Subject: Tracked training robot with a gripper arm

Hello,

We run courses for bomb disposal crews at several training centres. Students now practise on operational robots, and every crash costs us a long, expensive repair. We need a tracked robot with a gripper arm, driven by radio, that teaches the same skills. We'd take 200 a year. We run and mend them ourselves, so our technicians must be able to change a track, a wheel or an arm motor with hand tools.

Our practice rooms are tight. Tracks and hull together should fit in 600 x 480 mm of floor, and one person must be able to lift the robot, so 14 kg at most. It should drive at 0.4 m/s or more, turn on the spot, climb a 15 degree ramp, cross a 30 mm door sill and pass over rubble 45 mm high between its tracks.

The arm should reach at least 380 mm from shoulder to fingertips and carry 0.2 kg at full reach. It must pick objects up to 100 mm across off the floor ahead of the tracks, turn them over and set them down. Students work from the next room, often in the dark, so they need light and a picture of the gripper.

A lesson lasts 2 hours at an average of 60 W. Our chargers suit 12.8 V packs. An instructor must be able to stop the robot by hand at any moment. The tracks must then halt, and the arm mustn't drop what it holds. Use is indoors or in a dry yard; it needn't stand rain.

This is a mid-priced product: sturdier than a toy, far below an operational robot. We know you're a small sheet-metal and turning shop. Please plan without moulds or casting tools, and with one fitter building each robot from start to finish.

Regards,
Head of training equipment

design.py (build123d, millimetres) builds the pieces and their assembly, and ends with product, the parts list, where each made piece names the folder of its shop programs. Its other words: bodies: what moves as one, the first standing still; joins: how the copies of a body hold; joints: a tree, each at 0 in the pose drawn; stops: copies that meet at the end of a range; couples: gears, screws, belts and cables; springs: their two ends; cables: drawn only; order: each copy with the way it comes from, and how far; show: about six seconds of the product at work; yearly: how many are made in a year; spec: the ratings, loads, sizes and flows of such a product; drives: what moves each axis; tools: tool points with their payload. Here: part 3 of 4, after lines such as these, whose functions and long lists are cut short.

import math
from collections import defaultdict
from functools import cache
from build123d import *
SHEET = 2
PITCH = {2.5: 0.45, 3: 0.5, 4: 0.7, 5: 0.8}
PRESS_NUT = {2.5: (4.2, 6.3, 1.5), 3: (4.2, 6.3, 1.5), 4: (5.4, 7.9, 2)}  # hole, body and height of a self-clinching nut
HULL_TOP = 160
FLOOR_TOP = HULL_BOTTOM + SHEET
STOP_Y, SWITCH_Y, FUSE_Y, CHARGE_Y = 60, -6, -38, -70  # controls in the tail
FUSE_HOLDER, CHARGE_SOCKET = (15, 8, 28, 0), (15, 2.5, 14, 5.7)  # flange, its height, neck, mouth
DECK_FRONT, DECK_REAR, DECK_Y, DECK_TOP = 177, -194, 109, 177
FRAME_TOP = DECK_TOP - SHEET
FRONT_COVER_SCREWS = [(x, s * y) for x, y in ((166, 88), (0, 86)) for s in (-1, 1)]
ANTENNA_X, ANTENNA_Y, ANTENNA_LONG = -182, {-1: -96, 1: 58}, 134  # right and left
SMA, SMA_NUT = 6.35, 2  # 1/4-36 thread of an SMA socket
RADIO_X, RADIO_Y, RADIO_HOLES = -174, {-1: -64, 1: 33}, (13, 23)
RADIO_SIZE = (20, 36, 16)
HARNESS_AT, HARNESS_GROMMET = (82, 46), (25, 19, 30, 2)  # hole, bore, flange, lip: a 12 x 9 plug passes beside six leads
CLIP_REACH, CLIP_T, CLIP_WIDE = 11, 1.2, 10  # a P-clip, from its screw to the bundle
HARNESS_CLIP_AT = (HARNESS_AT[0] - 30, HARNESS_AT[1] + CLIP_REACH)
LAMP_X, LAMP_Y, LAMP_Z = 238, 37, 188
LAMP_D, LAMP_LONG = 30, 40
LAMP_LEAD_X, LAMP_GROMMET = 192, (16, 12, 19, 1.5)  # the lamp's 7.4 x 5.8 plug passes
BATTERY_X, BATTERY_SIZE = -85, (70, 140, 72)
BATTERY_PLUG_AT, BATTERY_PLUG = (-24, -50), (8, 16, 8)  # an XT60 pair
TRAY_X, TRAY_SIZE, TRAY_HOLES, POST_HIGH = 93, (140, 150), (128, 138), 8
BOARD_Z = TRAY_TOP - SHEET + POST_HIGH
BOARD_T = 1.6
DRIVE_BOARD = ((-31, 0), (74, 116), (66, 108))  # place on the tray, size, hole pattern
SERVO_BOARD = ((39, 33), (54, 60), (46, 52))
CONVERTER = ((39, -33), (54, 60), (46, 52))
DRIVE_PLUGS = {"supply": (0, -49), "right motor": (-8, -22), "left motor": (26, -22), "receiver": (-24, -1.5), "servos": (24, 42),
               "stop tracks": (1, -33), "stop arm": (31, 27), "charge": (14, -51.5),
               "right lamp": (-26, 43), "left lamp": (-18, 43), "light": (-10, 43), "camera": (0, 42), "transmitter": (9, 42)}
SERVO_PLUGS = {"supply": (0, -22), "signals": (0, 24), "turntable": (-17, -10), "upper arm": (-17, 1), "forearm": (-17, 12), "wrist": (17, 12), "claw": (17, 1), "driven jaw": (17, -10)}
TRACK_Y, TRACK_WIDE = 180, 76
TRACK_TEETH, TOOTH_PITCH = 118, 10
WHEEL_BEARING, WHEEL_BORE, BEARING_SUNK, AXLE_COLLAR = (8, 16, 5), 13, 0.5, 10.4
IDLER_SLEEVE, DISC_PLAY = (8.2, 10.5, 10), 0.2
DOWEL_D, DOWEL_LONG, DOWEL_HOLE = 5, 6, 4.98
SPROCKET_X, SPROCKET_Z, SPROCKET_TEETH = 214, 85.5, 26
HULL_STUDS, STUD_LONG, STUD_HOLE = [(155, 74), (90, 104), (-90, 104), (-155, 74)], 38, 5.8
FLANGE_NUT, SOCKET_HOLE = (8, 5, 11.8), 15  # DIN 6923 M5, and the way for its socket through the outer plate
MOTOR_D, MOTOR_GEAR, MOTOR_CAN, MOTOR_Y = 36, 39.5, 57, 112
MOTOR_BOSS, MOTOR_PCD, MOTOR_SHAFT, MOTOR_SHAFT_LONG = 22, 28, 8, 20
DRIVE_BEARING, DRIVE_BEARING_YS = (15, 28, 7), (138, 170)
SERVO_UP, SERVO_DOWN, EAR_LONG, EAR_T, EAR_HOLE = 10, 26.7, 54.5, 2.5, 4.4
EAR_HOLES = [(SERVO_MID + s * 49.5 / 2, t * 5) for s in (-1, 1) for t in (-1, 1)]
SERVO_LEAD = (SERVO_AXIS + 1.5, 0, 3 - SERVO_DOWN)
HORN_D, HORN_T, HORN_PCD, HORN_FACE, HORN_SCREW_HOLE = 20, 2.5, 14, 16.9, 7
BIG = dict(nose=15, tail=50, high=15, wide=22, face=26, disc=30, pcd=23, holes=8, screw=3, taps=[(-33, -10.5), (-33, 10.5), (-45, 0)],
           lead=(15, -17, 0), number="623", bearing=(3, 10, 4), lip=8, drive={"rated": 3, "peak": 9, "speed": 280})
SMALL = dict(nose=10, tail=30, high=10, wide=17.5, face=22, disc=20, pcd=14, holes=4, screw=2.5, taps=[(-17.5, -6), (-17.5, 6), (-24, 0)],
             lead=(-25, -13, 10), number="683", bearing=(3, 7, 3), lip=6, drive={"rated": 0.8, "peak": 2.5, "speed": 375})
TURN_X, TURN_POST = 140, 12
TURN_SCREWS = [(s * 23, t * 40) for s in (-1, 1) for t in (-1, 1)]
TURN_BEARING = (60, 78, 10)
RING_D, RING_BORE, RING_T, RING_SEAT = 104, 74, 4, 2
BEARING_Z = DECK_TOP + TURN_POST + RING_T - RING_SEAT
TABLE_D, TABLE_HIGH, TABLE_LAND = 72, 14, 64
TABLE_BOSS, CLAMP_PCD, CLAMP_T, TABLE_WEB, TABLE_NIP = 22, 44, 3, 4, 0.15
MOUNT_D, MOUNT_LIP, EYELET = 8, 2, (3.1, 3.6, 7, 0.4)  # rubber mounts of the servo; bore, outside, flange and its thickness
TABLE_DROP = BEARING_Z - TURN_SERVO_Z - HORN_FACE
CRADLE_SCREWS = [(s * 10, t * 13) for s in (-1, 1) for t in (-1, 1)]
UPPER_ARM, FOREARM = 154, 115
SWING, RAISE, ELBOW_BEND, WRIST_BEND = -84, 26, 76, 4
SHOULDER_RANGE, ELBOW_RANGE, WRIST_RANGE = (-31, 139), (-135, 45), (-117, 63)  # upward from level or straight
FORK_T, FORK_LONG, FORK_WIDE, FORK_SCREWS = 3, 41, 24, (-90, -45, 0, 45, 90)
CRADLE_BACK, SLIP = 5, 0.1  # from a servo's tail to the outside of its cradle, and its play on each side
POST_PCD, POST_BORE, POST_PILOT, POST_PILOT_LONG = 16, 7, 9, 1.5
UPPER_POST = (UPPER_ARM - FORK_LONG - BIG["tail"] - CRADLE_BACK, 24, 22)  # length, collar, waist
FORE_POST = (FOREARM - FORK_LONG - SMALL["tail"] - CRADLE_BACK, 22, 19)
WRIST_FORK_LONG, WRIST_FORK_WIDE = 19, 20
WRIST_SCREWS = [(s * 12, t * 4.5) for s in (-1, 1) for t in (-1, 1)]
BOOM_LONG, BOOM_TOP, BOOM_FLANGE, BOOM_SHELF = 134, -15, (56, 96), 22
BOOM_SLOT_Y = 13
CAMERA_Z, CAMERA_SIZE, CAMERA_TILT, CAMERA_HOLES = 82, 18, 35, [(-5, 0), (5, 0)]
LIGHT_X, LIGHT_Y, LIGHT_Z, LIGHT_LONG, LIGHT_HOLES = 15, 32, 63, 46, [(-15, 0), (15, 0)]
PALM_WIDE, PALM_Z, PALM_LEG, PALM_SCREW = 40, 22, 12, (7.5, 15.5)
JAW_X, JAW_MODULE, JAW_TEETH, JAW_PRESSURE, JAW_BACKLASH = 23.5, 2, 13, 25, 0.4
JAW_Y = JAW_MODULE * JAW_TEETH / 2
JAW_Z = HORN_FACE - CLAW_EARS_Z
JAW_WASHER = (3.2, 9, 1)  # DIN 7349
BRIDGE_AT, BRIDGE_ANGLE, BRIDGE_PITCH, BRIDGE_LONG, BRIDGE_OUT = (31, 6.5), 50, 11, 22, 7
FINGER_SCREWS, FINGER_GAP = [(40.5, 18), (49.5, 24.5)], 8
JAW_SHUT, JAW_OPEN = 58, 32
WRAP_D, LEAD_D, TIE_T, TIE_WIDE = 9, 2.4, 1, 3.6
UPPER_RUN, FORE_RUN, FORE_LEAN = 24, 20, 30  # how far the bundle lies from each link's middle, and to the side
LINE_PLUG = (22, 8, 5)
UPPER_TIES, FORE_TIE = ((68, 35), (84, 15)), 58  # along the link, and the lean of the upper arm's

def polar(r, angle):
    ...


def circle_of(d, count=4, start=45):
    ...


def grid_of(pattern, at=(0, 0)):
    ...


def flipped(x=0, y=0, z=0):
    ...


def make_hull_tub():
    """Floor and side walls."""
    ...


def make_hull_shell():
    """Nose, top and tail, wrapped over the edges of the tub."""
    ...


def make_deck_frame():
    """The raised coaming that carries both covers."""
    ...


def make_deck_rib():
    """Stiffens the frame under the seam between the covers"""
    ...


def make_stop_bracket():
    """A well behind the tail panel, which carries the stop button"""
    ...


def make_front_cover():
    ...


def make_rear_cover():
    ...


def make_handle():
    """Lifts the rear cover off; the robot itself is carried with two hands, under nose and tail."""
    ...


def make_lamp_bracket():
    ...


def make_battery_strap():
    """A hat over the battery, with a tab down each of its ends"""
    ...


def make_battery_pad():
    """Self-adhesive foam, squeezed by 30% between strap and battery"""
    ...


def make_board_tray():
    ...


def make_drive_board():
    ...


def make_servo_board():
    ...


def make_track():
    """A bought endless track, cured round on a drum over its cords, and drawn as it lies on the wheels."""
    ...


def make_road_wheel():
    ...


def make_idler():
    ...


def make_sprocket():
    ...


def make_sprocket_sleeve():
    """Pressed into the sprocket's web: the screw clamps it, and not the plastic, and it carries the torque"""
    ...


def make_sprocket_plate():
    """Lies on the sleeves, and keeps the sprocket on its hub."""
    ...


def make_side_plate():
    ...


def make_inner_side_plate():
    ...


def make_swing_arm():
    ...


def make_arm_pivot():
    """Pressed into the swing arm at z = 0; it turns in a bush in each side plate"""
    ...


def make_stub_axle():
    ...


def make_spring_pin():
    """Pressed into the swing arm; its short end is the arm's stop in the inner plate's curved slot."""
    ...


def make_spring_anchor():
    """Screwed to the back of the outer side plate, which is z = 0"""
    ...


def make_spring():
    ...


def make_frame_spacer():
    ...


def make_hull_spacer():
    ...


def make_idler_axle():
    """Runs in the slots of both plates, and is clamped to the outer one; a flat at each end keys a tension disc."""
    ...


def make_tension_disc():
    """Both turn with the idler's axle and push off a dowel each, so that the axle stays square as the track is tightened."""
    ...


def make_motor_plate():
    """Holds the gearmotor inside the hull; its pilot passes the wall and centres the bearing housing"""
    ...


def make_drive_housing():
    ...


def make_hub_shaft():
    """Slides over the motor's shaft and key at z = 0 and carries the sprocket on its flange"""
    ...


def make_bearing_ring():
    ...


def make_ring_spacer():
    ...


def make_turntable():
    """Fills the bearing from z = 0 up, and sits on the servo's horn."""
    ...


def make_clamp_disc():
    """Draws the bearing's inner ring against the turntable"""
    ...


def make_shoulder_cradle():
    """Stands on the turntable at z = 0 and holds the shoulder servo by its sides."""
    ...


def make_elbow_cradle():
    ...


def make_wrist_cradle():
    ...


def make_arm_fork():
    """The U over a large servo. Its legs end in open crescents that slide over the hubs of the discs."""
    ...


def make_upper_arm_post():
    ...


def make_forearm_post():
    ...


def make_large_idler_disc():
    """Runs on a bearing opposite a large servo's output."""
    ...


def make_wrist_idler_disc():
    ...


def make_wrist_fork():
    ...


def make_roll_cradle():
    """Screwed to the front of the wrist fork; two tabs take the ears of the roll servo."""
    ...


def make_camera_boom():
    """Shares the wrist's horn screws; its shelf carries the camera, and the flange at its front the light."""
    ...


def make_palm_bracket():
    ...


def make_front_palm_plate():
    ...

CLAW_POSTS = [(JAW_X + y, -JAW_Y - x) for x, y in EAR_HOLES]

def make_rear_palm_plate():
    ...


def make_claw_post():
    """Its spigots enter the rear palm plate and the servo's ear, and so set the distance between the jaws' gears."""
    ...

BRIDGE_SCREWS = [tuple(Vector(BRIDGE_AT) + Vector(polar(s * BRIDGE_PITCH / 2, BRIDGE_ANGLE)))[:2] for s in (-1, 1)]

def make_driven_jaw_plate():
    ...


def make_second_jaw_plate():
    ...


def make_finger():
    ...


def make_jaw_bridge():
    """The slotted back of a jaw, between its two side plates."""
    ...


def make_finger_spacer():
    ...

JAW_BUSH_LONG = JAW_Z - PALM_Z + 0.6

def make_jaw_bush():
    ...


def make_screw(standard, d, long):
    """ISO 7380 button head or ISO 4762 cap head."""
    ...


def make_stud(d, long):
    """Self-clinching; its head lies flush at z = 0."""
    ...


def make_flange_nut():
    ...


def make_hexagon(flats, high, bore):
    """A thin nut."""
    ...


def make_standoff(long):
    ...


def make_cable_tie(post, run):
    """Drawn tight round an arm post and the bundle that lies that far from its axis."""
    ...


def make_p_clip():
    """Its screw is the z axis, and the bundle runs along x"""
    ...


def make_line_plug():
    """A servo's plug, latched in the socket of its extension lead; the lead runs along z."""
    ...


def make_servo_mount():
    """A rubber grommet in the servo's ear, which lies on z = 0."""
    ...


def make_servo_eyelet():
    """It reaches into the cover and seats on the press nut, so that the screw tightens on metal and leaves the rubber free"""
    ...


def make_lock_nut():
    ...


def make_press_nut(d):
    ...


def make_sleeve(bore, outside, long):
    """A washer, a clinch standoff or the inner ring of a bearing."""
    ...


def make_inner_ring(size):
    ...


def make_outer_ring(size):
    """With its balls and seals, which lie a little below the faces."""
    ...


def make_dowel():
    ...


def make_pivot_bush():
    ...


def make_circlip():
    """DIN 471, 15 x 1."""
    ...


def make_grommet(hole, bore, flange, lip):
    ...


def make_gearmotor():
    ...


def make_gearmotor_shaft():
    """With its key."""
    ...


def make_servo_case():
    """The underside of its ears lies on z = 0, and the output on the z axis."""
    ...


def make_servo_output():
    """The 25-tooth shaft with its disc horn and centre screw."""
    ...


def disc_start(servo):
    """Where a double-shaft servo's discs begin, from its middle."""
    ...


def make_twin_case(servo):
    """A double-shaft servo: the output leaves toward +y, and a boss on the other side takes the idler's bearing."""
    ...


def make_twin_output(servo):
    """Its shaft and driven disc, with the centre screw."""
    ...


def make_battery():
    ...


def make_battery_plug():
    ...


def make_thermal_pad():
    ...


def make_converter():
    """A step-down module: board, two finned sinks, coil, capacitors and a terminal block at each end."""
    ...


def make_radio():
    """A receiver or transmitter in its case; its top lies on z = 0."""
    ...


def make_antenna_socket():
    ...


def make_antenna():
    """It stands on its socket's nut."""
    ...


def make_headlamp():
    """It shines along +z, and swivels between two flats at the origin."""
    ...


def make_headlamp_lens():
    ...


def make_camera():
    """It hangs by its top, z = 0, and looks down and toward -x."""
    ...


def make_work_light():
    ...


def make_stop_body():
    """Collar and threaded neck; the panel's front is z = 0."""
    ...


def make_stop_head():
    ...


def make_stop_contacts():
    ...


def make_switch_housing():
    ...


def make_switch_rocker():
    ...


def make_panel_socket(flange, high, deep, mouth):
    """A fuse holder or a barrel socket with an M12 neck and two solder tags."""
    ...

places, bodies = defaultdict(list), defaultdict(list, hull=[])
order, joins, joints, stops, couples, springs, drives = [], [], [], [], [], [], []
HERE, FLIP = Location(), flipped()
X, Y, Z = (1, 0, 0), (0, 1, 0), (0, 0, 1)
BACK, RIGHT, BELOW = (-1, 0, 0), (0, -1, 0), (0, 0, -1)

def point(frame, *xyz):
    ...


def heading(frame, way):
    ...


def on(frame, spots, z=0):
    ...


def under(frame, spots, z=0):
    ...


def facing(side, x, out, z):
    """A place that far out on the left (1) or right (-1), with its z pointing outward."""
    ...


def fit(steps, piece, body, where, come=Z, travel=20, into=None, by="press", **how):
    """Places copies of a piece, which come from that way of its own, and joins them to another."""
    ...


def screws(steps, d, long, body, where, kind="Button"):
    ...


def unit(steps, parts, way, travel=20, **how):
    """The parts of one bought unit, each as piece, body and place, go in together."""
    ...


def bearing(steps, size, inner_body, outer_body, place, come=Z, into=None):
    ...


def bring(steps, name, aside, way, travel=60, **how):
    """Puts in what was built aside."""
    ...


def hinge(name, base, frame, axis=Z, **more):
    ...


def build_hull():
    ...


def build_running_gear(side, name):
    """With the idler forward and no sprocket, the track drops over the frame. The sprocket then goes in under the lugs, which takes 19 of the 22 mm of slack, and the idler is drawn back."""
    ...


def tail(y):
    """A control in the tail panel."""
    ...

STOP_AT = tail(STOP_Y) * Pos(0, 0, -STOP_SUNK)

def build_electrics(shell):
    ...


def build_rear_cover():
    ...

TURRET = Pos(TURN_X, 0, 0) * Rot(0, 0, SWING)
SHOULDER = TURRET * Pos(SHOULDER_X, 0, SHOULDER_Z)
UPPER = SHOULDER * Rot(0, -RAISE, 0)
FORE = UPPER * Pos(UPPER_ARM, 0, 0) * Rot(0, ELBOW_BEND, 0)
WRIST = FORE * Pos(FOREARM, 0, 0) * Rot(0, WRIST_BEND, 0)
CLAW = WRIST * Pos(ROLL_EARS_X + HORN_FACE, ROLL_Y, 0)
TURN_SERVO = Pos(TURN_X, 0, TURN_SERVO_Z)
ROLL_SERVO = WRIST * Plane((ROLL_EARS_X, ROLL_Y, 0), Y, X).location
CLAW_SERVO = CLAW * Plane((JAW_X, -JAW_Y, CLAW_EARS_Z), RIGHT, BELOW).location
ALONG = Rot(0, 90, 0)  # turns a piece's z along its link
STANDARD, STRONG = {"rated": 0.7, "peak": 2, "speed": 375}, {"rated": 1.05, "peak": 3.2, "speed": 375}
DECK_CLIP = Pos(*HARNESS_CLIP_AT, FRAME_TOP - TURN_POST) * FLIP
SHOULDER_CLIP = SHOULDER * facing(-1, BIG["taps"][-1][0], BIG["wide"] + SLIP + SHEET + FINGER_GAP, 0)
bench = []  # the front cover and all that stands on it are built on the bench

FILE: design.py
def build_turntable():
    """The front cover carries the first servo, the slewing bearing and the shoulder's cradle."""
    hub, motor, top, table = [], [], Pos(TURN_X, 0, DECK_TOP), TURRET * Pos(0, 0, BEARING_Z)
    cover = fit(bench, "Front cover", "hull", Pos(0, 0, FRAME_TOP))
    fit(bench, "Harness grommet", "hull", Pos(*HARNESS_AT, DECK_TOP), travel=8, into=cover, by="snap")
    fit(bench, "Press nut M2.5", "hull", on(top, EAR_HOLES), travel=5, into=cover)
    fit(bench, "Turntable post", "hull", DECK_CLIP * FLIP, BELOW)
    screws(bench, 3, 6, "hull", Pos(*HARNESS_CLIP_AT, DECK_TOP))
    fit(bench, "Turntable post", "hull", on(top, TURN_SCREWS))
    screws(bench, 3, 6, "hull", under(top, TURN_SCREWS, -SHEET))
    fit(bench, "Bearing ring", "hull", top * Pos(0, 0, TURN_POST))
    fit(hub, "Turntable", "turntable", table)
    unit(hub, [("Slewing bearing inner ring", "turntable", table), ("Slewing bearing outer ring", "hull", table)], BELOW)
    fit(hub, "Clamp disc", "turntable", table * Pos(0, 0, -CLAMP_T), BELOW)
    screws(hub, 3, 8, "turntable", under(table, circle_of(CLAMP_PCD, start=0), -CLAMP_T))
    bring(bench, "turntable hub", hub, Z, 20)
    ring_top = Pos(TURN_X, 0, BEARING_Z + TURN_BEARING[2] + RING_T - RING_SEAT)
    fit(bench, "Ring spacer", "hull", on(top, TURN_SCREWS, TURN_POST + RING_T))
    fit(bench, "Bearing ring", "hull", ring_top * FLIP, BELOW)
    screws(bench, 3, 20, "hull", on(ring_top, TURN_SCREWS))
    # The bearing alone places the table. The servo follows its horn, and its rubber mounts take up the difference in height
    servo = unit(motor, [("Turntable servo case", "hull", TURN_SERVO), ("Turntable servo output", "turntable", TURN_SERVO * Rot(0, 0, SWING))], Z)
    fit(motor, "Servo mount", "hull", on(TURN_SERVO, EAR_HOLES), BELOW, 30, servo[0], "snap")
    fit(motor, "Servo eyelet", "hull", on(TURN_SERVO, EAR_HOLES, -MOUNT_LIP), BELOW, 30)
    bring(bench, "turntable servo", motor, BELOW, 25)
    screws(bench, 3, 8, "turntable", on(table, circle_of(HORN_PCD), TABLE_WEB - TABLE_DROP))
    screws(bench, 2.5, 12, "hull", under(TURN_SERVO, EAR_HOLES, -MOUNT_LIP - EYELET[3]))
    fit(bench, "Shoulder cradle", "turntable", table * Pos(0, 0, TABLE_HIGH))
    screws(bench, 3, 8, "turntable", on(table, CRADLE_SCREWS, TABLE_HIGH + SHEET))
    hinge("turntable", "hull", top, range=[-90 - SWING, 90 - SWING])
    drives.append({"joint": "turntable", "by": servo, **STRONG})


def build_pitch_servo(steps, size, servo, base, case_at, body, output_at, clip=False):
    """A double-shaft servo goes into its cradle, and gets the idler disc opposite its output. With a clip."""
    disc, idler_at = [], output_at * facing(-1, 0, disc_start(servo), 0)
    parts = unit(steps, [(f"{size} servo case", base, case_at), (f"{size} servo output", body, output_at)], heading(case_at, X), 70)
    for side in (-1, 1):
        screws(steps, servo["screw"], 6, base, on(case_at * facing(side, 0, servo["wide"] + SLIP + SHEET, 0), servo["taps"][: -1 if clip and side < 0 else None]))
    bearing(disc, servo["number"], base, body, idler_at, BELOW, fit(disc, f"{size} idler disc", body, idler_at))
    bring(steps, f"{body} idler", disc, heading(idler_at, Z), 10)
    drives.append({"joint": body, "by": parts, **servo["drive"]})
    return idler_at * Pos(0, 0, servo["bearing"][2])


def build_link(body, frame, post, post_long, cradle):
    """Fork, post and cradle are screwed together, and slide onto the discs of the servo before."""
    aside, start = [], frame * Pos(FORK_LONG, 0, 0) * ALONG
    fit(aside, post, body, start)
    fit(aside, "Arm fork", body, frame, BACK)
    screws(aside, 3, 8, body, under(start, circle_of(POST_PCD), -FORK_T))
    fit(aside, cradle[0], body, cradle[1], X)
    screws(aside, 3, 8, body, on(start, circle_of(POST_PCD), post_long + SHEET))
    bring(bench, body, aside, heading(frame, X), 40)
    for side in (-1, 1):
        screws(bench, 3, 6, body, on(frame * facing(side, 0, BIG["face"] + FORK_T, 0), [polar(BIG["pcd"] / 2, angle) for angle in FORK_SCREWS]))


def build_wrist(idler_screw):
    aside, boom, horn = [], [], circle_of(SMALL["pcd"], start=0)
    back = [WRIST * Pos(WRIST_FORK_LONG, y, z) * ALONG for y, z in WRIST_SCREWS]
    cradle = fit(aside, "Roll cradle", "wrist", WRIST)
    fit(aside, "Press nut M3", "wrist", [place * Pos(0, 0, SHEET) for place in back], travel=5, into=cradle)
    fit(aside, "Wrist fork", "wrist", WRIST, BACK)
    screws(aside, 3, 6, "wrist", [place * flipped(z=-SHEET) for place in back])
    servo = unit(aside, [("Servo case", "wrist", ROLL_SERVO), ("Servo output", "claw", ROLL_SERVO)], heading(WRIST, Z), 25)
    fit(aside, "Lock nut M3", "wrist", under(ROLL_SERVO, EAR_HOLES, -SHEET), RIGHT, 25)
    screws(aside, 3, 10, "wrist", on(ROLL_SERVO, EAR_HOLES, EAR_T))
    bring(bench, "wrist", aside, heading(WRIST, X), 25)
    screws(bench, 3, 8, "forearm", idler_screw)
    screws(bench, 3, 6, "wrist", on(WRIST * facing(-1, 0, SMALL["face"] + SHEET, 0), horn))
    face = SMALL["face"] + 2 * SHEET
    fit(boom, "Camera boom", "wrist", WRIST)
    fit(boom, "Work light", "wrist", LIGHT_AT)
    screws(boom, 2.5, 6, "wrist", under(LIGHT_AT, LIGHT_HOLES, -SHEET))
    fit(boom, "Camera", "wrist", CAMERA_AT, BELOW)
    screws(boom, 2.5, 6, "wrist", on(CAMERA_AT, CAMERA_HOLES, SHEET))
    bring(bench, "camera boom", boom, heading(WRIST, Y), 30)
    screws(bench, 3, 8, "wrist", on(WRIST * facing(1, 0, face, 0), horn))
    hinge("claw", "wrist", CLAW, X, range=[-90, 90])
    drives.append({"joint": "claw", "by": servo, **STANDARD})


LIGHT_AT = WRIST * Plane((LIGHT_X, LIGHT_Y, LIGHT_Z), Z, X).location
CAMERA_AT = WRIST * Plane((BOOM_TOP + SHEET, BOOM_SLOT_Y, CAMERA_Z), Z, BACK).location


def bolt(body, where, side):
    """Screws through two sheets; their lock nuts are brought in from that side."""
    screws(bench, 3, 10, body, where)
    fit(bench, "Lock nut M3", body, [place * flipped(z=-2 * SHEET) for place in where], path=[heading(where[0], (0, 0, -6.5)), [60 * v for v in side]])

def build_jaw(side, body, piece):
    """The jaw on the right (-1) or left (1) of the claw: a plate with its finger on each face, and the bridge between them."""
    frame = CLAW * Plane((JAW_X, side * JAW_Y, 0), (0, side, 0), (0, 0, -side)).location
    bridge, plates = frame * Pos(*BRIDGE_AT) * Rot(0, 0, BRIDGE_ANGLE), []
    for face in (1, -1):
        def level(z, spots, turn=HERE):
            return [place * turn for place in (on(frame, spots, z) if face > 0 else under(frame, spots, -z))]

        aside, finger_z = [], JAW_Z - FINGER_GAP - SHEET
        plates.append(fit(aside, piece, body, frame * Pos(0, 0, face * (JAW_Z + 1) - 1)))
        screws(aside, 3, 18, body, level(JAW_Z + SHEET, FINGER_SCREWS))
        fit(aside, "Finger spacer", body, level(JAW_Z, FINGER_SCREWS, FLIP))
        fit(aside, "Finger", body, frame * Pos(0, 0, face * (finger_z + 1) - 1), (0, 0, -face))
        fit(aside, "Lock nut M3", body, level(finger_z, FINGER_SCREWS, FLIP), travel=8)
        bring(bench, f"{body} {'front' if face * side < 0 else 'rear'}", aside, heading(frame, (0, 0, face)), 30)
    fit(bench, "Jaw bridge", body, bridge, RIGHT)
    bolt(body, on(frame, BRIDGE_SCREWS, JAW_Z + SHEET), heading(bridge, (0.2, 1, 0)))
    bolt(body, under(frame, BRIDGE_SCREWS, -JAW_Z - SHEET), heading(bridge, (0.2, 1, 0)))
    hinge(body, "claw", frame, range=[-JAW_OPEN, JAW_SHUT])
    return plates


def build_claw():
    rear, front = [], []
    lugs = [(PALM_SCREW[0], side * PALM_SCREW[1]) for side in (-1, 1)]
    pivots, outside = [(JAW_X, side * JAW_Y) for side in (-1, 1)], PALM_Z + SHEET
    fit(bench, "Palm bracket", "claw", CLAW, X)
    screws(bench, 3, 5, "claw", on(CLAW * ALONG, circle_of(HORN_PCD), SHEET))
    plate = fit(rear, "Rear palm plate", "claw", CLAW * Pos(0, 0, -outside))
    fit(rear, "Press nut M3", "claw", on(CLAW, pivots[1:], -PALM_Z), travel=5, into=plate)
    fit(rear, "Claw post", "claw", on(CLAW, CLAW_POSTS, -PALM_Z))
    screws(rear, 3, 6, "claw", under(CLAW, CLAW_POSTS, -outside))
    servo = unit(rear, [("Servo case", "claw", CLAW_SERVO), ("Servo output", "driven jaw", CLAW_SERVO)], heading(CLAW, Z))
    screws(rear, 3, 6, "claw", under(CLAW_SERVO, EAR_HOLES))
    bring(bench, "rear palm", rear, heading(CLAW, X), 20)
    for place, side in zip(under(CLAW, lugs, -outside), (RIGHT, Y)):
        bolt("claw", [place], heading(CLAW, side))
    plate = fit(front, "Front palm plate", "claw", CLAW * Pos(0, 0, PALM_Z))
    fit(front, "Press nut M3", "claw", under(CLAW, pivots, PALM_Z), travel=5, into=plate)
    bring(bench, "front palm", front, heading(CLAW, Z), 20)
    for place, side in zip(on(CLAW, lugs, outside), (RIGHT, Y)):
        bolt("claw", [place], heading(CLAW, side))
    fit(bench, "Jaw bush", "claw", on(CLAW, pivots, outside), travel=6)
    fit(bench, "Jaw bush", "claw", under(CLAW, pivots[1:], -outside), travel=6)
    driven, second = build_jaw(-1, "driven jaw", "Driven jaw plate"), build_jaw(1, "second jaw", "Second jaw plate")
    screws(bench, 3, 5, "driven jaw", on(CLAW_SERVO, circle_of(HORN_PCD), HORN_FACE + SHEET))
    for ends in (on(CLAW, pivots, outside + JAW_BUSH_LONG), under(CLAW, pivots[1:], -outside - JAW_BUSH_LONG)):
        fit(bench, "Jaw washer", "claw", ends)
        screws(bench, 3, 10, "claw", [end * Pos(0, 0, JAW_WASHER[2]) for end in ends])
    couples.append({"follows": "second jaw", "drive": "driven jaw", "ratio": 1, "between": [second[1], driven[0]]})
    drives.append({"joint": "driven jaw", "by": servo, **STANDARD})


def build_arm():
    elbow, wrist = UPPER * Pos(UPPER_ARM, 0, 0), FORE * Pos(FOREARM, 0, 0)
    screws(bench, 3, 8, "turntable", build_pitch_servo(bench, "Large", BIG, "turntable", SHOULDER, "upper arm", UPPER, clip=True))
    build_link("upper arm", UPPER, "Upper arm post", UPPER_POST[0], ("Elbow cradle", elbow))
    hinge("upper arm", "turntable", UPPER, RIGHT, range=[SHOULDER_RANGE[0] - RAISE, SHOULDER_RANGE[1] - RAISE])
    screws(bench, 3, 8, "upper arm", build_pitch_servo(bench, "Large", BIG, "upper arm", elbow, "forearm", FORE))
    build_link("forearm", FORE, "Forearm post", FORE_POST[0], ("Wrist cradle", wrist))
    hinge("forearm", "upper arm", FORE, RIGHT, range=[ELBOW_RANGE[0] + ELBOW_BEND, ELBOW_RANGE[1] + ELBOW_BEND])
    hinge("wrist", "forearm", WRIST, RIGHT, range=[WRIST_RANGE[0] + WRIST_BEND, WRIST_RANGE[1] + WRIST_BEND])
    build_wrist(build_pitch_servo(bench, "Wrist", SMALL, "forearm", wrist, "wrist", WRIST))
    build_claw()


hull_shell = build_hull()
build_running_gear(-1, "right")
build_running_gear(1, "left")
build_electrics(hull_shell)
build_turntable()
build_arm()


# ---------------------------------------------------------------- cables

# Leads are drawn round and run down to the board; their plugs in the boards' keyed sockets aren't drawn
cables = []
RED, BLACK, ORANGE = "red plastic", "black rubber", "orange plastic"


def via(x, y, z, way=None, body="hull", frame=HERE):
    """A point on a cable's way, and its direction there if that is given."""
    return body, Vector(point(frame, x, y, z)), way and Vector(heading(frame, way))


def along(body, frame, *points):
    return [via(*p, body=body, frame=frame) for p in points]


def headed(stations):
    """Where no direction is given, it lies midway between the ways to the neighbours."""
    legs = [(b[1] - a[1]).normalized() for a, b in zip(stations, stations[1:])]
    return [(body, at, (way or before + after).normalized()) for (body, at, way), before, after in zip(stations, legs[:1] + legs, legs + legs[-1:])]


def cable(d, finish, *stations):
    cables.append({"d": d, "finish": finish, "through": [[body, [round(v, 2) for v in at], [round(v, 3) for v in way]] for body, at, way in headed(stations)]})


def plug(board, name, way, dx=0, dy=0):
    (x, y), (px, py) = board[0], (DRIVE_PLUGS if board is DRIVE_BOARD else SERVO_PLUGS)[name]
    return via(TRAY_X + x + px + dx, y + py + dy, BOARD_Z + BOARD_T, way)


def behind(y, tag, way):
    """A terminal of a control in the tail."""
    return via(*tag, way, frame=STOP_AT if y == STOP_Y else tail(y))


def lead_of(servo, way):
    return Vector(servo["lead"]) + Vector(way) * 1.5


def wire_supply():
    def cell(pole, dx=0):
        """From a pole of the battery up through its plug."""
        return [via(BATTERY_X + BATTERY_PLUG_AT[0] + dx, BATTERY_PLUG_AT[1] + 3.6 * pole, FLOOR_TOP + BATTERY_SIZE[2] + high, Z) for high in (1, 2 * BATTERY_PLUG[2])]

    def converter(x, end, way):
        return via(TRAY_X + CONVERTER[0][0] + x, CONVERTER[0][1] + end * (CONVERTER[1][1] / 2 - 5), BOARD_Z + BOARD_T + 13, way)

    fuse, charge = -FUSE_HOLDER[2] - 5, -CHARGE_SOCKET[2] - 5
    cable(3, RED, *cell(1), via(-125, -44, 156, BACK), behind(FUSE_Y, (0, -3, fuse), Z))
    cable(3, RED, behind(FUSE_Y, (0, 3, fuse), BELOW), via(-211, -16, 106, Y), behind(SWITCH_Y, (0, 0, -26), Z))
    for k, (y, x) in enumerate(((-49, -2.5), (-58, -5))):
        lane = 143 + 5 * k
        end = converter(x, -1, BELOW) if k else plug(DRIVE_BOARD, "supply", BELOW, x)
        cable(2.5, RED, behind(SWITCH_Y, (10, 2 - 4 * k, -26), BELOW), via(-180, -8 - 4 * k, 124, (1, 0, 0.4)), via(-125, -26 - 4 * k, lane, (1, -0.2, 0)), via(end[1].X - 35, y + 8, 125, (1, -0.1, -0.4)), end)
        end = converter(-x, -1, BELOW) if k else plug(DRIVE_BOARD, "supply", BELOW, -x)
        cable(2.5, BLACK, *cell(-1, 2.5 * k), via(-90, y - 4, 156 - 3 * k, X), via(-42, y, lane, X), via(end[1].X - 30, y, 122, (1, 0, -0.5)), end)
    for k, (name, d, pitch) in enumerate((("stop tracks", 2.5, 5.5), ("stop arm", 1.6, 2.5))):
        for pole in (-1, 1):
            end, lane = plug(DRIVE_BOARD, name, BELOW, dy=pitch / 2 * pole), 143 + 5 * k
            cable(d, RED, behind(STOP_Y, (5 - 10 * k, 14 * pole, -47), BELOW), via(-125, 52 + 2 * pole, lane, (1, -0.2, 0)), via(end[1].X - 35, end[1].Y + 12, 125, (1, -0.3, -0.4)), end)
    for k, (finish, start) in enumerate(((BLACK, behind(CHARGE_Y, (0, -3, charge), BELOW)), (RED, behind(FUSE_Y, (-1, 3, fuse), BELOW)), (RED, behind(CHARGE_Y, (0, 3, charge), BELOW)))):
        end, y = plug(DRIVE_BOARD, "charge", BELOW, 4 * (k - 1)), 3 * k - 84
        cable(2.5, finish, start, via(-140, y, 110, X), via(10, y, 110, X), via(end[1].X - 18, y + 20, 108, (1, 0.5, -0.3)), end)
    for pole, finish in ((-1, BLACK), (1, RED)):
        start, end = converter(5 * pole, 1, Z), plug(SERVO_BOARD, "supply", BELOW, 3.6 * pole)
        cable(3, finish, start, via(start[1].X, (start[1].Y + end[1].Y) / 2, start[1].Z + 10, Y), via(end[1].X, end[1].Y, start[1].Z, BELOW), end)


def wire_hull():
    for side, name, radio in ((-1, "right", "receiver"), (1, "left", "transmitter")):
        for pole, finish in ((-1, BLACK), (1, RED)):
            start, tag = plug(DRIVE_BOARD, f"{name} motor", Z, dy=2 * pole), SPROCKET_X + 12 * pole
            cable(2, finish, start, via(start[1].X + 35, -14 + 5 * side + 1.5 * pole, 116 + 4 * side, X), via(tag - 20, 3 * side, 116 + 2 * pole, X),
                  via(tag, side * (MOTOR_Y - MOTOR_GEAR - MOTOR_CAN - 4), SPROCKET_Z + 1.6, BELOW))
        y = side * LAMP_Y
        cable(2.5, BLACK, plug(DRIVE_BOARD, f"{name} lamp", Z), via(85, y, 116 + 3 * side, X), via(LAMP_LEAD_X - 22, y, 131, X), via(LAMP_LEAD_X, y, HULL_TOP - 6, Z),
              via(LAMP_LEAD_X, y, LAMP_Z - 8, Z), via(LAMP_X - LAMP_LONG, y, LAMP_Z, X))
        foot, socket, aerial = FRAME_TOP - RADIO_SIZE[2] - 4, RADIO_Y[side] - 9 * side, RADIO_Y[side] + 8 * side
        cable(3, BLACK, plug(DRIVE_BOARD, radio, Z), via(0, 8 + 22 * side, 140, BACK), via(-100, 8 + 22 * side, 140, BACK), via(RADIO_X + 22, socket, foot - 16, BACK), via(RADIO_X, socket, foot, Z))
        cable(1.8, BLACK, via(RADIO_X, aerial, foot, BELOW), via((RADIO_X + ANTENNA_X) / 2, (aerial + ANTENNA_Y[side]) / 2, foot - 8, (0, side, 0)), via(ANTENNA_X, ANTENNA_Y[side], DECK_TOP - 12, Z))
    start, end = plug(DRIVE_BOARD, "servos", Z), plug(SERVO_BOARD, "signals", BELOW)
    cable(3, "grey plastic", start, via(*((start[1] + end[1]) / 2 + Vector(0, 0, 27))), end)
    # The turntable's servo comes off with the front cover, so its lead has a service loop
    cable(LEAD_D, ORANGE, plug(SERVO_BOARD, "turntable", Z), via(100, 10, 125), via(70, -20, 135, RIGHT), via(120, -50, 140, X), via(175, -20, 145, Y), via(*SERVO_LEAD, BACK, frame=TURN_SERVO))


def servo_lead(finish, extension, body, frame, at, way, *rest):
    """An extension lead runs to a keyed socket on the arm, and the servo's own lead starts from the plug in it."""
    socket = via(*at, way, body, frame)
    start, way = socket[1], socket[2].normalized()
    fit(bench, "Servo plug", body, Plane(start, way.cross(Vector(heading(frame, Y if abs(way.dot(Vector(heading(frame, Y)))) < 0.7 else BACK))), way).location, X)
    middle, end = [(body, start + way * LINE_PLUG[0] * part, way) for part in (0.5, 1)]
    cable(LEAD_D, finish, *extension, socket, middle)
    cable(LEAD_D, finish, middle, end, *rest)


def wire_arm():
    """The wrapped bundle has a service loop under the cover, and curls round the turntable. A clip keeps it outside the shoulder's fork, and it bows out beside the shoulder and over the elbow; each lead leaves it near its servo."""
    in_clip, elbow = (0, CLIP_REACH, WRAP_D / 2 + CLIP_T), UPPER * Pos(UPPER_ARM, 0, 0)
    bundle = headed([via(135, 62, 126, (0, 1, 0.3)), via(105, 96, 128, BACK), via(52, 102, 138, BACK), via(22, 74, 150, RIGHT), via(*in_clip, X, frame=DECK_CLIP), via(*HARNESS_AT, DECK_TOP + 4, Z),
                     via(114, 70, 198, (1, 0.3, -0.2)), via(156, 76, 216, (0.2, -0.3, 1)), *along("turntable", SHOULDER, (-80, -14, 10)), via(*in_clip, X, "turntable", SHOULDER_CLIP),
                     *along("upper arm", UPPER, (14, -60, 24), (42, -48, 28), *[(x, *polar(UPPER_RUN, 90 + lean), (1, 0.6, 0)) for x, lean in UPPER_TIES], (UPPER_ARM - 20, 22, 27)),
                     *along("forearm", FORE, (-10, 26, 32), (22, 20, 39), (FORE_TIE, *polar(FORE_RUN, 90 + FORE_LEAN), (1, -0.2, -0.1)), (84, -22, 19))])
    at_shoulder, at_tie, at_end = 9, 14, len(bundle)

    def strand(k, count):
        """The way of one of the seven leads inside the wrap."""
        (a, b), sideways, before, stations = polar(2.9, 360 * k / 7), Vector(X), bundle[0][2], []
        for body, at, way in bundle[:count]:
            sideways, before = sideways - (before + way) * (sideways.dot(way) / (1 + before.dot(way))), way
            stations.append((body, at + sideways * a + way.cross(sideways) * b, way))
        return stations

    cable(WRAP_D, BLACK, *bundle)
    below = -BIG["high"] - 1.5  # the shoulder's own lead runs under its servo, where the fork never comes
    servo_lead(BLACK, [plug(SERVO_BOARD, "upper arm", Z), *strand(3, at_shoulder), *along("turntable", SHOULDER, (-65, -36, -1, (0.4, 0, -1)))], "turntable", SHOULDER, (-59, -26, -12), Y,
               *along("turntable", SHOULDER, (-50, 5, below, X), (10, 0, below, X), (27, -12, -9, (0, -0.3, 1)), (*lead_of(BIG, X), BACK)))
    servo_lead(ORANGE, [plug(SERVO_BOARD, "forearm", Z), *strand(4, at_tie)], "upper arm", elbow, (-16, -8, 24), (1, -0.1, 0),
               *along("upper arm", elbow, (20, -16, 24, (1, -0.1, -0.1)), (35, -17, 11, BELOW), (*lead_of(BIG, X), BACK)))
    servo_lead(ORANGE, [plug(SERVO_BOARD, "wrist", Z), *strand(6, at_end - 2), *along("forearm", FORE, (44, -10, 22))], "forearm", FORE, (55, -22, 4), X,
               *along("forearm", FORE * Pos(FOREARM, 0, 0), (-24, -29, 13, Z), (-24, -21, 25, Y), (*lead_of(SMALL, Z), BELOW)))
    servo_lead(BLACK, [plug(SERVO_BOARD, "claw", Z), *strand(2, at_end)], "wrist", WRIST, (-2, -39, 2), (1, 0, -0.35),
               *along("wrist", WRIST, (38, -25, -11.5, Y), (38, 22, -11.5, Y), (32.5, 30.5, -5.75)), via(*SERVO_LEAD, BACK, "wrist", ROLL_SERVO))
    servo_lead(ORANGE, [plug(SERVO_BOARD, "driven jaw", Z), *strand(5, at_end)], "wrist", WRIST, (-14, -46, -11), (1, -0.25, -0.1),
               *along("wrist", WRIST, (19, -46, 8), (34, -28, 22)), *along("claw", CLAW, (12, -38, 15, X)), via(*SERVO_LEAD, BACK, "claw", CLAW_SERVO))
    for k, name in enumerate(("camera", "light")):  # their arch to the boom holds the slack for the wrist
        y = 33 + 3.1 * k
        end = ([(-34, 42, 84), (-17, 13, 103, X), (-6, BOOM_SLOT_Y, CAMERA_Z + CAMERA_SIZE / 2, BELOW)], [(-33, 48, 82), (LIGHT_X - 8.5, LIGHT_Y, 98, X), (LIGHT_X + 2.5, LIGHT_Y, LIGHT_Z + LIGHT_LONG / 2, BELOW)])[k]
        cable(3, BLACK, plug(DRIVE_BOARD, name, Z), *strand(k, at_tie), *along("upper arm", UPPER, (UPPER_ARM - 19, y, 22)),
              *along("forearm", FORE, (-3, y, 29), (38, y - 6, 31), (72, y - 14, 28 - 2 * k, X), (90, y + 18, 54 - 4 * k)), *along("wrist", WRIST, *end))


def close_hull():
    """The harness is clipped and tied on the bench. The front cover is then set back 100 mm while the leads are plugged in, and goes down on their service loops."""
    fit(bench, "Finger spacer", "turntable", SHOULDER_CLIP * Pos(0, 0, -FINGER_GAP))
    for body, place, long in (("turntable", SHOULDER_CLIP, 18), ("hull", DECK_CLIP, 8)):
        fit(bench, "Harness clip", body, place)
        screws(bench, 3, long, body, place * Pos(0, 0, 2 * CLIP_T))
    fit(bench, "Upper arm tie", "upper arm", [UPPER * Pos(x, 0, 0) * Rot(lean, 0, 0) * ALONG for x, lean in UPPER_TIES], into="Upper arm post-1", by="tie", in_place="tied")
    fit(bench, "Forearm tie", "forearm", FORE * Pos(FORE_TIE, 0, 0) * Rot(FORE_LEAN, 0, 0) * ALONG, into="Forearm post-1", by="tie", in_place="tied")
    bring(order, "front cover", bench, Z, 120)
    screws(order, 3, 8, "hull", on(Pos(0, 0, DECK_TOP), FRONT_COVER_SCREWS), "Cap")
    build_rear_cover()


wire_supply()
wire_hull()
wire_arm()
close_hull()


def copies(name, piece):
    return [place * piece for place in places[name]]


if __name__ == "__main__":
    assembly = Compound(children=[
        *copies("Hull tub", make_hull_tub()),  # Hull tub
        *copies("Hull shell", make_hull_shell()),  # Hull shell
        *copies("Deck frame", make_deck_frame()),  # Deck frame
        *copies("Deck rib", make_deck_rib()),  # Deck rib
        *copies("Lamp grommet", make_grommet(*LAMP_GROMMET)),  # Lamp grommet
        *copies("Lamp bracket", make_lamp_bracket()),  # Lamp bracket
        *copies("Headlamp", make_headlamp()),  # Headlamp
        *copies("Headlamp lens", make_headlamp_lens()),  # Headlamp lens
        *copies("Gearmotor", make_gearmotor()),  # Gearmotor
        *copies("Gearmotor shaft", make_gearmotor_shaft()),  # Gearmotor shaft
        *copies("Motor plate", make_motor_plate()),  # Motor plate
        *copies("Drive housing", make_drive_housing()),  # Drive housing
        *copies("Bearing 6902 inner ring", make_inner_ring(DRIVE_BEARING)),  # Bearing 6902 inner ring
        *copies("Bearing 6902 outer ring", make_outer_ring(DRIVE_BEARING)),  # Bearing 6902 outer ring
        *copies("Hub shaft", make_hub_shaft()),  # Hub shaft
        *copies("Sprocket", make_sprocket()),  # Sprocket
        *copies("Sprocket sleeve", make_sprocket_sleeve()),  # Sprocket sleeve
        *copies("Sprocket plate", make_sprocket_plate()),  # Sprocket plate
        *copies("Inner side plate", make_inner_side_plate()),  # Inner side plate
        *copies("Side plate", make_side_plate()),  # Side plate
        *copies("Pivot bush", make_pivot_bush()),  # Pivot bush
        *copies("Idler axle", make_idler_axle()),  # Idler axle
        *copies("Idler sleeve", make_sleeve(*IDLER_SLEEVE)),  # Idler sleeve
        *copies("Tension disc", make_tension_disc()),  # Tension disc
        *copies("Idler", make_idler()),  # Idler
        *copies("Bearing 688 inner ring", make_inner_ring(WHEEL_BEARING)),  # Bearing 688 inner ring
        *copies("Bearing 688 outer ring", make_outer_ring(WHEEL_BEARING)),  # Bearing 688 outer ring
        *copies("Frame spacer", make_frame_spacer()),  # Frame spacer
        *copies("Swing arm", make_swing_arm()),  # Swing arm
        *copies("Arm pivot", make_arm_pivot()),  # Arm pivot
        *copies("Stub axle", make_stub_axle()),  # Stub axle
        *copies("Spring pin", make_spring_pin()),  # Spring pin
        *copies("Road wheel", make_road_wheel()),  # Road wheel
        *copies("Spring anchor", make_spring_anchor()),  # Spring anchor
        *copies("Spring", make_spring()),  # Spring
        *copies("Hull spacer", make_hull_spacer()),  # Hull spacer
        *copies("Track", make_track()),  # Track
        *copies("Stop bracket", make_stop_bracket()),  # Stop bracket
        *copies("Stop button body", make_stop_body()),  # Stop button body
        *copies("Stop button head", make_stop_head()),  # Stop button head
        *copies("Stop button contacts", make_stop_contacts()),  # Stop button contacts
        *copies("Main switch housing", make_switch_housing()),  # Main switch housing
        *copies("Main switch rocker", make_switch_rocker()),  # Main switch rocker
        *copies("Fuse holder", make_panel_socket(*FUSE_HOLDER)),  # Fuse holder
        *copies("Charge socket", make_panel_socket(*CHARGE_SOCKET)),  # Charge socket
        *copies("Battery", make_battery()),  # Battery
        *copies("Battery strap", make_battery_strap()),  # Battery strap
        *copies("Battery pad", make_battery_pad()),  # Battery pad
        *copies("Battery plug", make_battery_plug()),  # Battery plug
        *copies("Board tray", make_board_tray()),  # Board tray
        *copies("Thermal pad", make_thermal_pad()),  # Thermal pad
        *copies("Drive board", make_drive_board()),  # Drive board
        *copies("Servo board", make_servo_board()),  # Servo board
        *copies("Converter", make_converter()),  # Converter
        *copies("Rear cover", make_rear_cover()),  # Rear cover
        *copies("Handle", make_handle()),  # Handle
        *copies("Control receiver", make_radio()),  # Control receiver
        *copies("Video transmitter", make_radio()),  # Video transmitter
        *copies("Antenna socket", make_antenna_socket()),  # Antenna socket
        *copies("Antenna", make_antenna()),  # Antenna
        *copies("Front cover", make_front_cover()),  # Front cover
        *copies("Harness grommet", make_grommet(*HARNESS_GROMMET)),  # Harness grommet
        *copies("Turntable servo case", make_servo_case()),  # Turntable servo case
        *copies("Turntable servo output", make_servo_output()),  # Turntable servo output
        *copies("Servo mount", make_servo_mount()),  # Servo mount
        *copies("Servo eyelet", make_servo_eyelet()),  # Servo eyelet
        *copies("Servo case", make_servo_case()),  # Servo case
        *copies("Servo output", make_servo_output()),  # Servo output
        *copies("Turntable post", make_standoff(TURN_POST)),  # Turntable post
        *copies("Bearing ring", make_bearing_ring()),  # Bearing ring
        *copies("Turntable", make_turntable()),  # Turntable
        *copies("Slewing bearing inner ring", make_inner_ring(TURN_BEARING)),  # Slewing bearing inner ring
        *copies("Slewing bearing outer ring", make_outer_ring(TURN_BEARING)),  # Slewing bearing outer ring
        *copies("Clamp disc", make_clamp_disc()),  # Clamp disc
        *copies("Ring spacer", make_ring_spacer()),  # Ring spacer
        *copies("Shoulder cradle", make_shoulder_cradle()),  # Shoulder cradle
        *copies("Large servo case", make_twin_case(BIG)),  # Large servo case
        *copies("Large servo output", make_twin_output(BIG)),  # Large servo output
        *copies("Large idler disc", make_large_idler_disc()),  # Large idler disc
        *copies("Bearing 623 inner ring", make_inner_ring(BIG["bearing"])),  # Bearing 623 inner ring
        *copies("Bearing 623 outer ring", make_outer_ring(BIG["bearing"])),  # Bearing 623 outer ring
        *copies("Upper arm post", make_upper_arm_post()),  # Upper arm post
        *copies("Arm fork", make_arm_fork()),  # Arm fork
        *copies("Elbow cradle", make_elbow_cradle()),  # Elbow cradle
        *copies("Forearm post", make_forearm_post()),  # Forearm post
        *copies("Wrist cradle", make_wrist_cradle()),  # Wrist cradle
        *copies("Wrist servo case", make_twin_case(SMALL)),  # Wrist servo case
        *copies("Wrist servo output", make_twin_output(SMALL)),  # Wrist servo output
        *copies("Wrist idler disc", make_wrist_idler_disc()),  # Wrist idler disc
        *copies("Bearing 683 inner ring", make_inner_ring(SMALL["bearing"])),  # Bearing 683 inner ring
        *copies("Bearing 683 outer ring", make_outer_ring(SMALL["bearing"])),  # Bearing 683 outer ring
        *copies("Roll cradle", make_roll_cradle()),  # Roll cradle
        *copies("Wrist fork", make_wrist_fork()),  # Wrist fork
        *copies("Camera boom", make_camera_boom()),  # Camera boom
        *copies("Work light", make_work_light()),  # Work light
        *copies("Camera", make_camera()),  # Camera
        *copies("Palm bracket", make_palm_bracket()),  # Palm bracket
        *copies("Rear palm plate", make_rear_palm_plate()),  # Rear palm plate
        *copies("Claw post", make_claw_post()),  # Claw post
        *copies("Front palm plate", make_front_palm_plate()),  # Front palm plate
        *copies("Jaw bush", make_jaw_bush()),  # Jaw bush
        *copies("Driven jaw plate", make_driven_jaw_plate()),  # Driven jaw plate
        *copies("Finger spacer", make_finger_spacer()),  # Finger spacer
        *copies("Finger", make_finger()),  # Finger
        *copies("Jaw bridge", make_jaw_bridge()),  # Jaw bridge
        *copies("Second jaw plate", make_second_jaw_plate()),  # Second jaw plate
        *copies("Servo plug", make_line_plug()),  # Servo plug
        *copies("Harness clip", make_p_clip()),  # Harness clip
        *copies("Upper arm tie", make_cable_tie(UPPER_POST, UPPER_RUN)),  # Upper arm tie
        *copies("Forearm tie", make_cable_tie(FORE_POST, FORE_RUN)),  # Forearm tie
        *copies("Antenna nut", make_hexagon(8, SMA_NUT, SMA)),  # Antenna nut
        *copies("Button screw M2.5x6", make_screw("ISO7380", 2.5, 6)),  # Button screw M2.5x6
        *copies("Button screw M2.5x12", make_screw("ISO7380", 2.5, 12)),  # Button screw M2.5x12
        *copies("Button screw M3x5", make_screw("ISO7380", 3, 5)),  # Button screw M3x5
        *copies("Button screw M3x6", make_screw("ISO7380", 3, 6)),  # Button screw M3x6
        *copies("Button screw M3x8", make_screw("ISO7380", 3, 8)),  # Button screw M3x8
        *copies("Button screw M3x10", make_screw("ISO7380", 3, 10)),  # Button screw M3x10
        *copies("Button screw M3x16", make_screw("ISO7380", 3, 16)),  # Button screw M3x16
        *copies("Button screw M3x18", make_screw("ISO7380", 3, 18)),  # Button screw M3x18
        *copies("Button screw M3x20", make_screw("ISO7380", 3, 20)),  # Button screw M3x20
        *copies("Button screw M4x8", make_screw("ISO7380", 4, 8)),  # Button screw M4x8
        *copies("Button screw M4x16", make_screw("ISO7380", 4, 16)),  # Button screw M4x16
        *copies("Button screw M5x10", make_screw("ISO7380", 5, 10)),  # Button screw M5x10
        *copies("Button screw M5x12", make_screw("ISO7380", 5, 12)),  # Button screw M5x12
        *copies("Cap screw M3x8", make_screw("ISO4762", 3, 8)),  # Cap screw M3x8
        *copies("Cap screw M4x20", make_screw("ISO4762", 4, 20)),  # Cap screw M4x20
        *copies("Circlip", make_circlip()),  # Circlip
        *copies("Clinch standoff", make_sleeve(3, PRESS_NUT[3][0], POST_HIGH)),  # Clinch standoff
        *copies("Dowel", make_dowel()),  # Dowel
        *copies("Flange nut M5", make_flange_nut()),  # Flange nut M5
        *copies("Hull stud", make_stud(5, STUD_LONG)),  # Hull stud
        *copies("Jaw washer", make_sleeve(*JAW_WASHER)),  # Jaw washer
        *copies("Lock nut M3", make_lock_nut()),  # Lock nut M3
        *copies("Panel nut", make_hexagon(14, 3, 12)),  # Panel nut
        *copies("Press nut M2.5", make_press_nut(2.5)),  # Press nut M2.5
        *copies("Press nut M3", make_press_nut(3)),  # Press nut M3
        *copies("Press nut M4", make_press_nut(4)),  # Press nut M4
        *copies("Stop button nut", make_sleeve(22, 29, 6)),  # Stop button nut
    ])


def made(material, finish, *names):
    return {name: {"folder": name.lower().replace(" ", "_"), "material": material, "finish": finish} for name in names}


def bought(name, material, finish, grams, threads=(), **more):
    return {"bought": name, "material": material, "finish": finish, "grams": grams, **({"threads": list(threads)} if threads else {}), **more}


def thread(d, start, end, male=False, pitch=None):
    return {"male": male, "d": d, "pitch": pitch or PITCH[d], "from": list(start), "to": list(end)}


def taps(d, spots, start, end):
    return [thread(d, (*spot, start), (*spot, end)) for spot in spots]

def twin_servo(size, servo, name, finish, grams):
    wide, disc = servo["wide"], circle_of(servo["pcd"], servo["holes"], 0)
    case = [thread(servo["screw"], (x, s * wide, z), (x, s * (wide - 6), z)) for x, z in servo["taps"] for s in (-1, 1)]
    return {f"{size} servo case": bought(name, "aluminium and pa6", finish, grams[0], [*case, thread(3, (0, -disc_start(servo), 0), (0, 7 - wide, 0))]),
            f"{size} servo output": bought(name, "aluminium", "aluminium", grams[1], [thread(3, (x, servo["face"], z), (x, disc_start(servo), z)) for x, z in disc])}


def standoff(long, finish, grams):
    return bought(f"hexagon standoff M3 x {long}, female-female, 5.5 across flats, brass", "brass", finish, grams, [thread(3, (0, 0, 0), (0, 0, long))])


POWDER, ANODISED = "black paint", "#1b1b1d anodised"
GEARMOTOR = "planetary gear motor 36 mm, 51:1, 12 V, 110 rpm, 1.5 N m, 8 mm shaft with 3 mm key, with suppression capacitors"
SERVO = "standard servo 40 x 20 with disc horn, digital, holds without pulses, 7 V, 180 deg, 2 N m"
TURN_MOTOR = "standard servo 40 x 20 with disc horn, digital, holds without pulses, 7 V, 270 deg, 3.2 N m"
SLEWING = "thin section bearing 60 x 78 x 10, radial, 11.4 kN"
STOP = "emergency stop mushroom button 22 mm, latching, 2 NC, 15 A"
SWITCH = "snap-in rocker switch for 28.5 x 22, 1-pole, 20 A"
HEADLAMP = "LED spot lamp 30 mm, 12 V 3 W"
SMA_PITCH = 25.4 / 36

pieces = {
    **made("aluminium 5052-H32", POWDER, "Hull tub", "Hull shell", "Deck frame", "Deck rib", "Front cover", "Rear cover", "Lamp bracket"),
    **made("aluminium 5052-H32", "aluminium", "Battery strap", "Board tray", "Stop bracket"),
    **made("aluminium 5052-H32", ANODISED, "Clamp disc", "Shoulder cradle", "Elbow cradle", "Wrist cradle", "Arm fork", "Wrist fork", "Roll cradle", "Camera boom", "Palm bracket", "Jaw bridge"),
    **made("aluminium 6061-T6", ANODISED, "Side plate", "Inner side plate", "Sprocket plate", "Swing arm", "Tension disc", "Frame spacer", "Hull spacer", "Motor plate", "Drive housing", "Bearing ring", "Turntable",
           "Upper arm post", "Forearm post", "Front palm plate", "Rear palm plate"),
    **made("aluminium 7075-T6", ANODISED, "Driven jaw plate", "Second jaw plate", "Finger"),
    **made("aluminium 6061-T6", "aluminium", "Large idler disc", "Wrist idler disc", "Ring spacer"),
    **made("stainless steel 303", "stainless steel", "Arm pivot", "Stub axle", "Spring pin", "Spring anchor", "Idler axle", "Hub shaft"),
    **made("acetal (POM)", "black plastic", "Road wheel", "Idler", "Sprocket"),
    **made("brass C360", "brass", "Finger spacer", "Jaw bush", "Claw post", "Sprocket sleeve"),
    **made("mild steel S235", POWDER, "Handle"),
    **made("stainless steel 304", "stainless steel", "Spring"),
    **made("foam", "black foam", "Battery pad"),
    **made("FR4", "green", "Drive board", "Servo board"),
    # Every screw without a lock nut is set with medium thread lock, except in plastic cases
    **{name: {"bought": {"Button": "ISO7380", "Cap": "ISO4762"}[name.split()[0]] + " " + name.split()[-1], "finish": "stainless steel"} for name in places if " screw M" in name},
    **{name: {"bought": "BEARING " + name.split()[1]} for name in places if name.startswith("Bearing 6")},
    "Track": bought(f"endless rubber robot track with aramid cords, {TRACK_WIDE} wide, {TRACK_TEETH} teeth T10, with tread ribs and guide lugs", "rubber NR", "black rubber", 600),
    "Press nut M2.5": {"bought": "CLINCH M2.5"},
    "Press nut M3": {"bought": "CLINCH M3"},
    "Press nut M4": {"bought": "CLINCH M4"},
    "Clinch standoff": {"bought": f"STANDOFF M3x{POST_HIGH}"},
    "Lock nut M3": {"bought": "ISO10511 M3"},
    "Hull stud": {"bought": f"STUD M5x{STUD_LONG}"},
    "Flange nut M5": bought("serrated flange nut M5, class 8, zinc plated, DIN 6923", "steel", "zinc steel", 1.8, [thread(5, (0, 0, 0), (0, 0, FLANGE_NUT[1]))]),
    "Idler sleeve": bought("bearing spacer for an 8 mm axle, 8.2 x 10.5 x 10", "aluminium", "aluminium", 0.9),
    "Jaw washer": bought("thick washer DIN 7349 M3", "stainless steel", "stainless steel", 0.4),
    "Dowel": {"bought": f"ISO2338 {DOWEL_D}x{DOWEL_LONG}"},
    "Circlip": bought("shaft circlip DIN 471 15 x 1, groove 14.3 x 1.1", "spring steel", "blackened steel", 0.7),
    "Pivot bush": bought("flanged plain bush 6 x 8 x 4, flange 12, plastic", "filled pa6 with solid lubricant", "dark grey plastic", 0.22),
    "Turntable post": standoff(TURN_POST, "nickel", 2.1),
    "Slewing bearing inner ring": bought(SLEWING, "bearing steel", "ground steel", 43),
    "Slewing bearing outer ring": bought(SLEWING, "bearing steel", "ground steel", 60),
    "Gearmotor": bought(GEARMOTOR, "steel and zinc", "steel", 397, taps(3, circle_of(MOTOR_PCD), 0, -7)),
    "Gearmotor shaft": bought(GEARMOTOR, "steel C45", "steel", 11),
    "Turntable servo case": bought(TURN_MOTOR, "aluminium and pa6", "black plastic", 61),
    "Turntable servo output": bought(TURN_MOTOR, "aluminium", "aluminium", 4, taps(3, circle_of(HORN_PCD), HORN_FACE, HORN_FACE - HORN_T)),
    "Servo mount": bought("soft rubber mounting grommet for a standard servo's ear", "rubber", "black rubber", 0.2),
    "Servo eyelet": bought("brass eyelet for a servo's mounting grommet", "brass", "brass", 0.2),
    "Servo plug": bought("in-line plug and socket, 3 poles, keyed and latching, 7 A", "pa66 and brass", "black plastic", 1.2),
    "Servo case": bought(SERVO, "aluminium and pa6", "#1c7fb5 plastic", 58),
    "Servo output": bought(SERVO, "aluminium", "aluminium", 4, taps(3, circle_of(HORN_PCD), HORN_FACE, HORN_FACE - HORN_T)),
    **twin_servo("Large", BIG, "double-shaft servo 65 x 30 of the 80 kg cm class, digital, holds without pulses, 7 V, 180 deg, 9 N m", "#3a2233 paint", (157, 8)),
    **twin_servo("Wrist", SMALL, "double-shaft servo 40 x 20, digital, holds without pulses, 7 V, 180 deg, 2.5 N m", "#1c7fb5 plastic", (58, 4)),
    "Battery": bought("LiFePO4 battery pack 12.8 V 12 Ah, 30 A, with protection board and thermistor", "lithium cells in pvc", "blue plastic", 1250),
    "Battery plug": bought("XT60 plug, 30 A", "pa66 and brass", "yellow plastic", 4),
    "Thermal pad": bought("self-adhesive thermal gap pad 16 x 16 x 6.5, 3 W/m K", "silicone", "grey rubber", 4),
    "Converter": bought("step-down converter module 12 V to 7 V, 20 A", "FR4 and aluminium", "aluminium", 70),
    "Control receiver": bought("radio control receiver 2.4 GHz, 5 V, serial output, with brass inserts", "ABS", "black plastic", 14, taps(3, grid_of(RADIO_HOLES), 0, -6)),
    "Video transmitter": bought("video transmitter 5.8 GHz, 12 V 3 W", "aluminium", "aluminium", 22, taps(3, grid_of(RADIO_HOLES), 0, -6)),
    "Antenna socket": bought("SMA bulkhead socket with lead", "brass", "brass", 4, [thread(SMA, (0, 0, -SHEET), (0, 0, 8), True, SMA_PITCH)]),
    "Antenna nut": bought("SMA panel nut 1/4-36", "brass", "brass", 0.4, [thread(SMA, (0, 0, 0), (0, 0, SMA_NUT), False, SMA_PITCH)]),
    "Antenna": bought("rod antenna with SMA plug, 132 mm", "TPE", "black plastic", 14, [thread(SMA, (0, 0, 0), (0, 0, 7), False, SMA_PITCH)]),
    "Headlamp": bought(HEADLAMP, "aluminium", ANODISED, 45, [thread(3, (0, s * LAMP_D / 2, 0), (0, s * (LAMP_D / 2 - 6), 0)) for s in (-1, 1)]),
    "Headlamp lens": bought(HEADLAMP, "acrylic", "clear", 2),
    "Camera": bought("video camera 18 mm, 12 V 1 W, with brass inserts", "ABS", "black plastic", 9, taps(2.5, CAMERA_HOLES, 0, -5)),
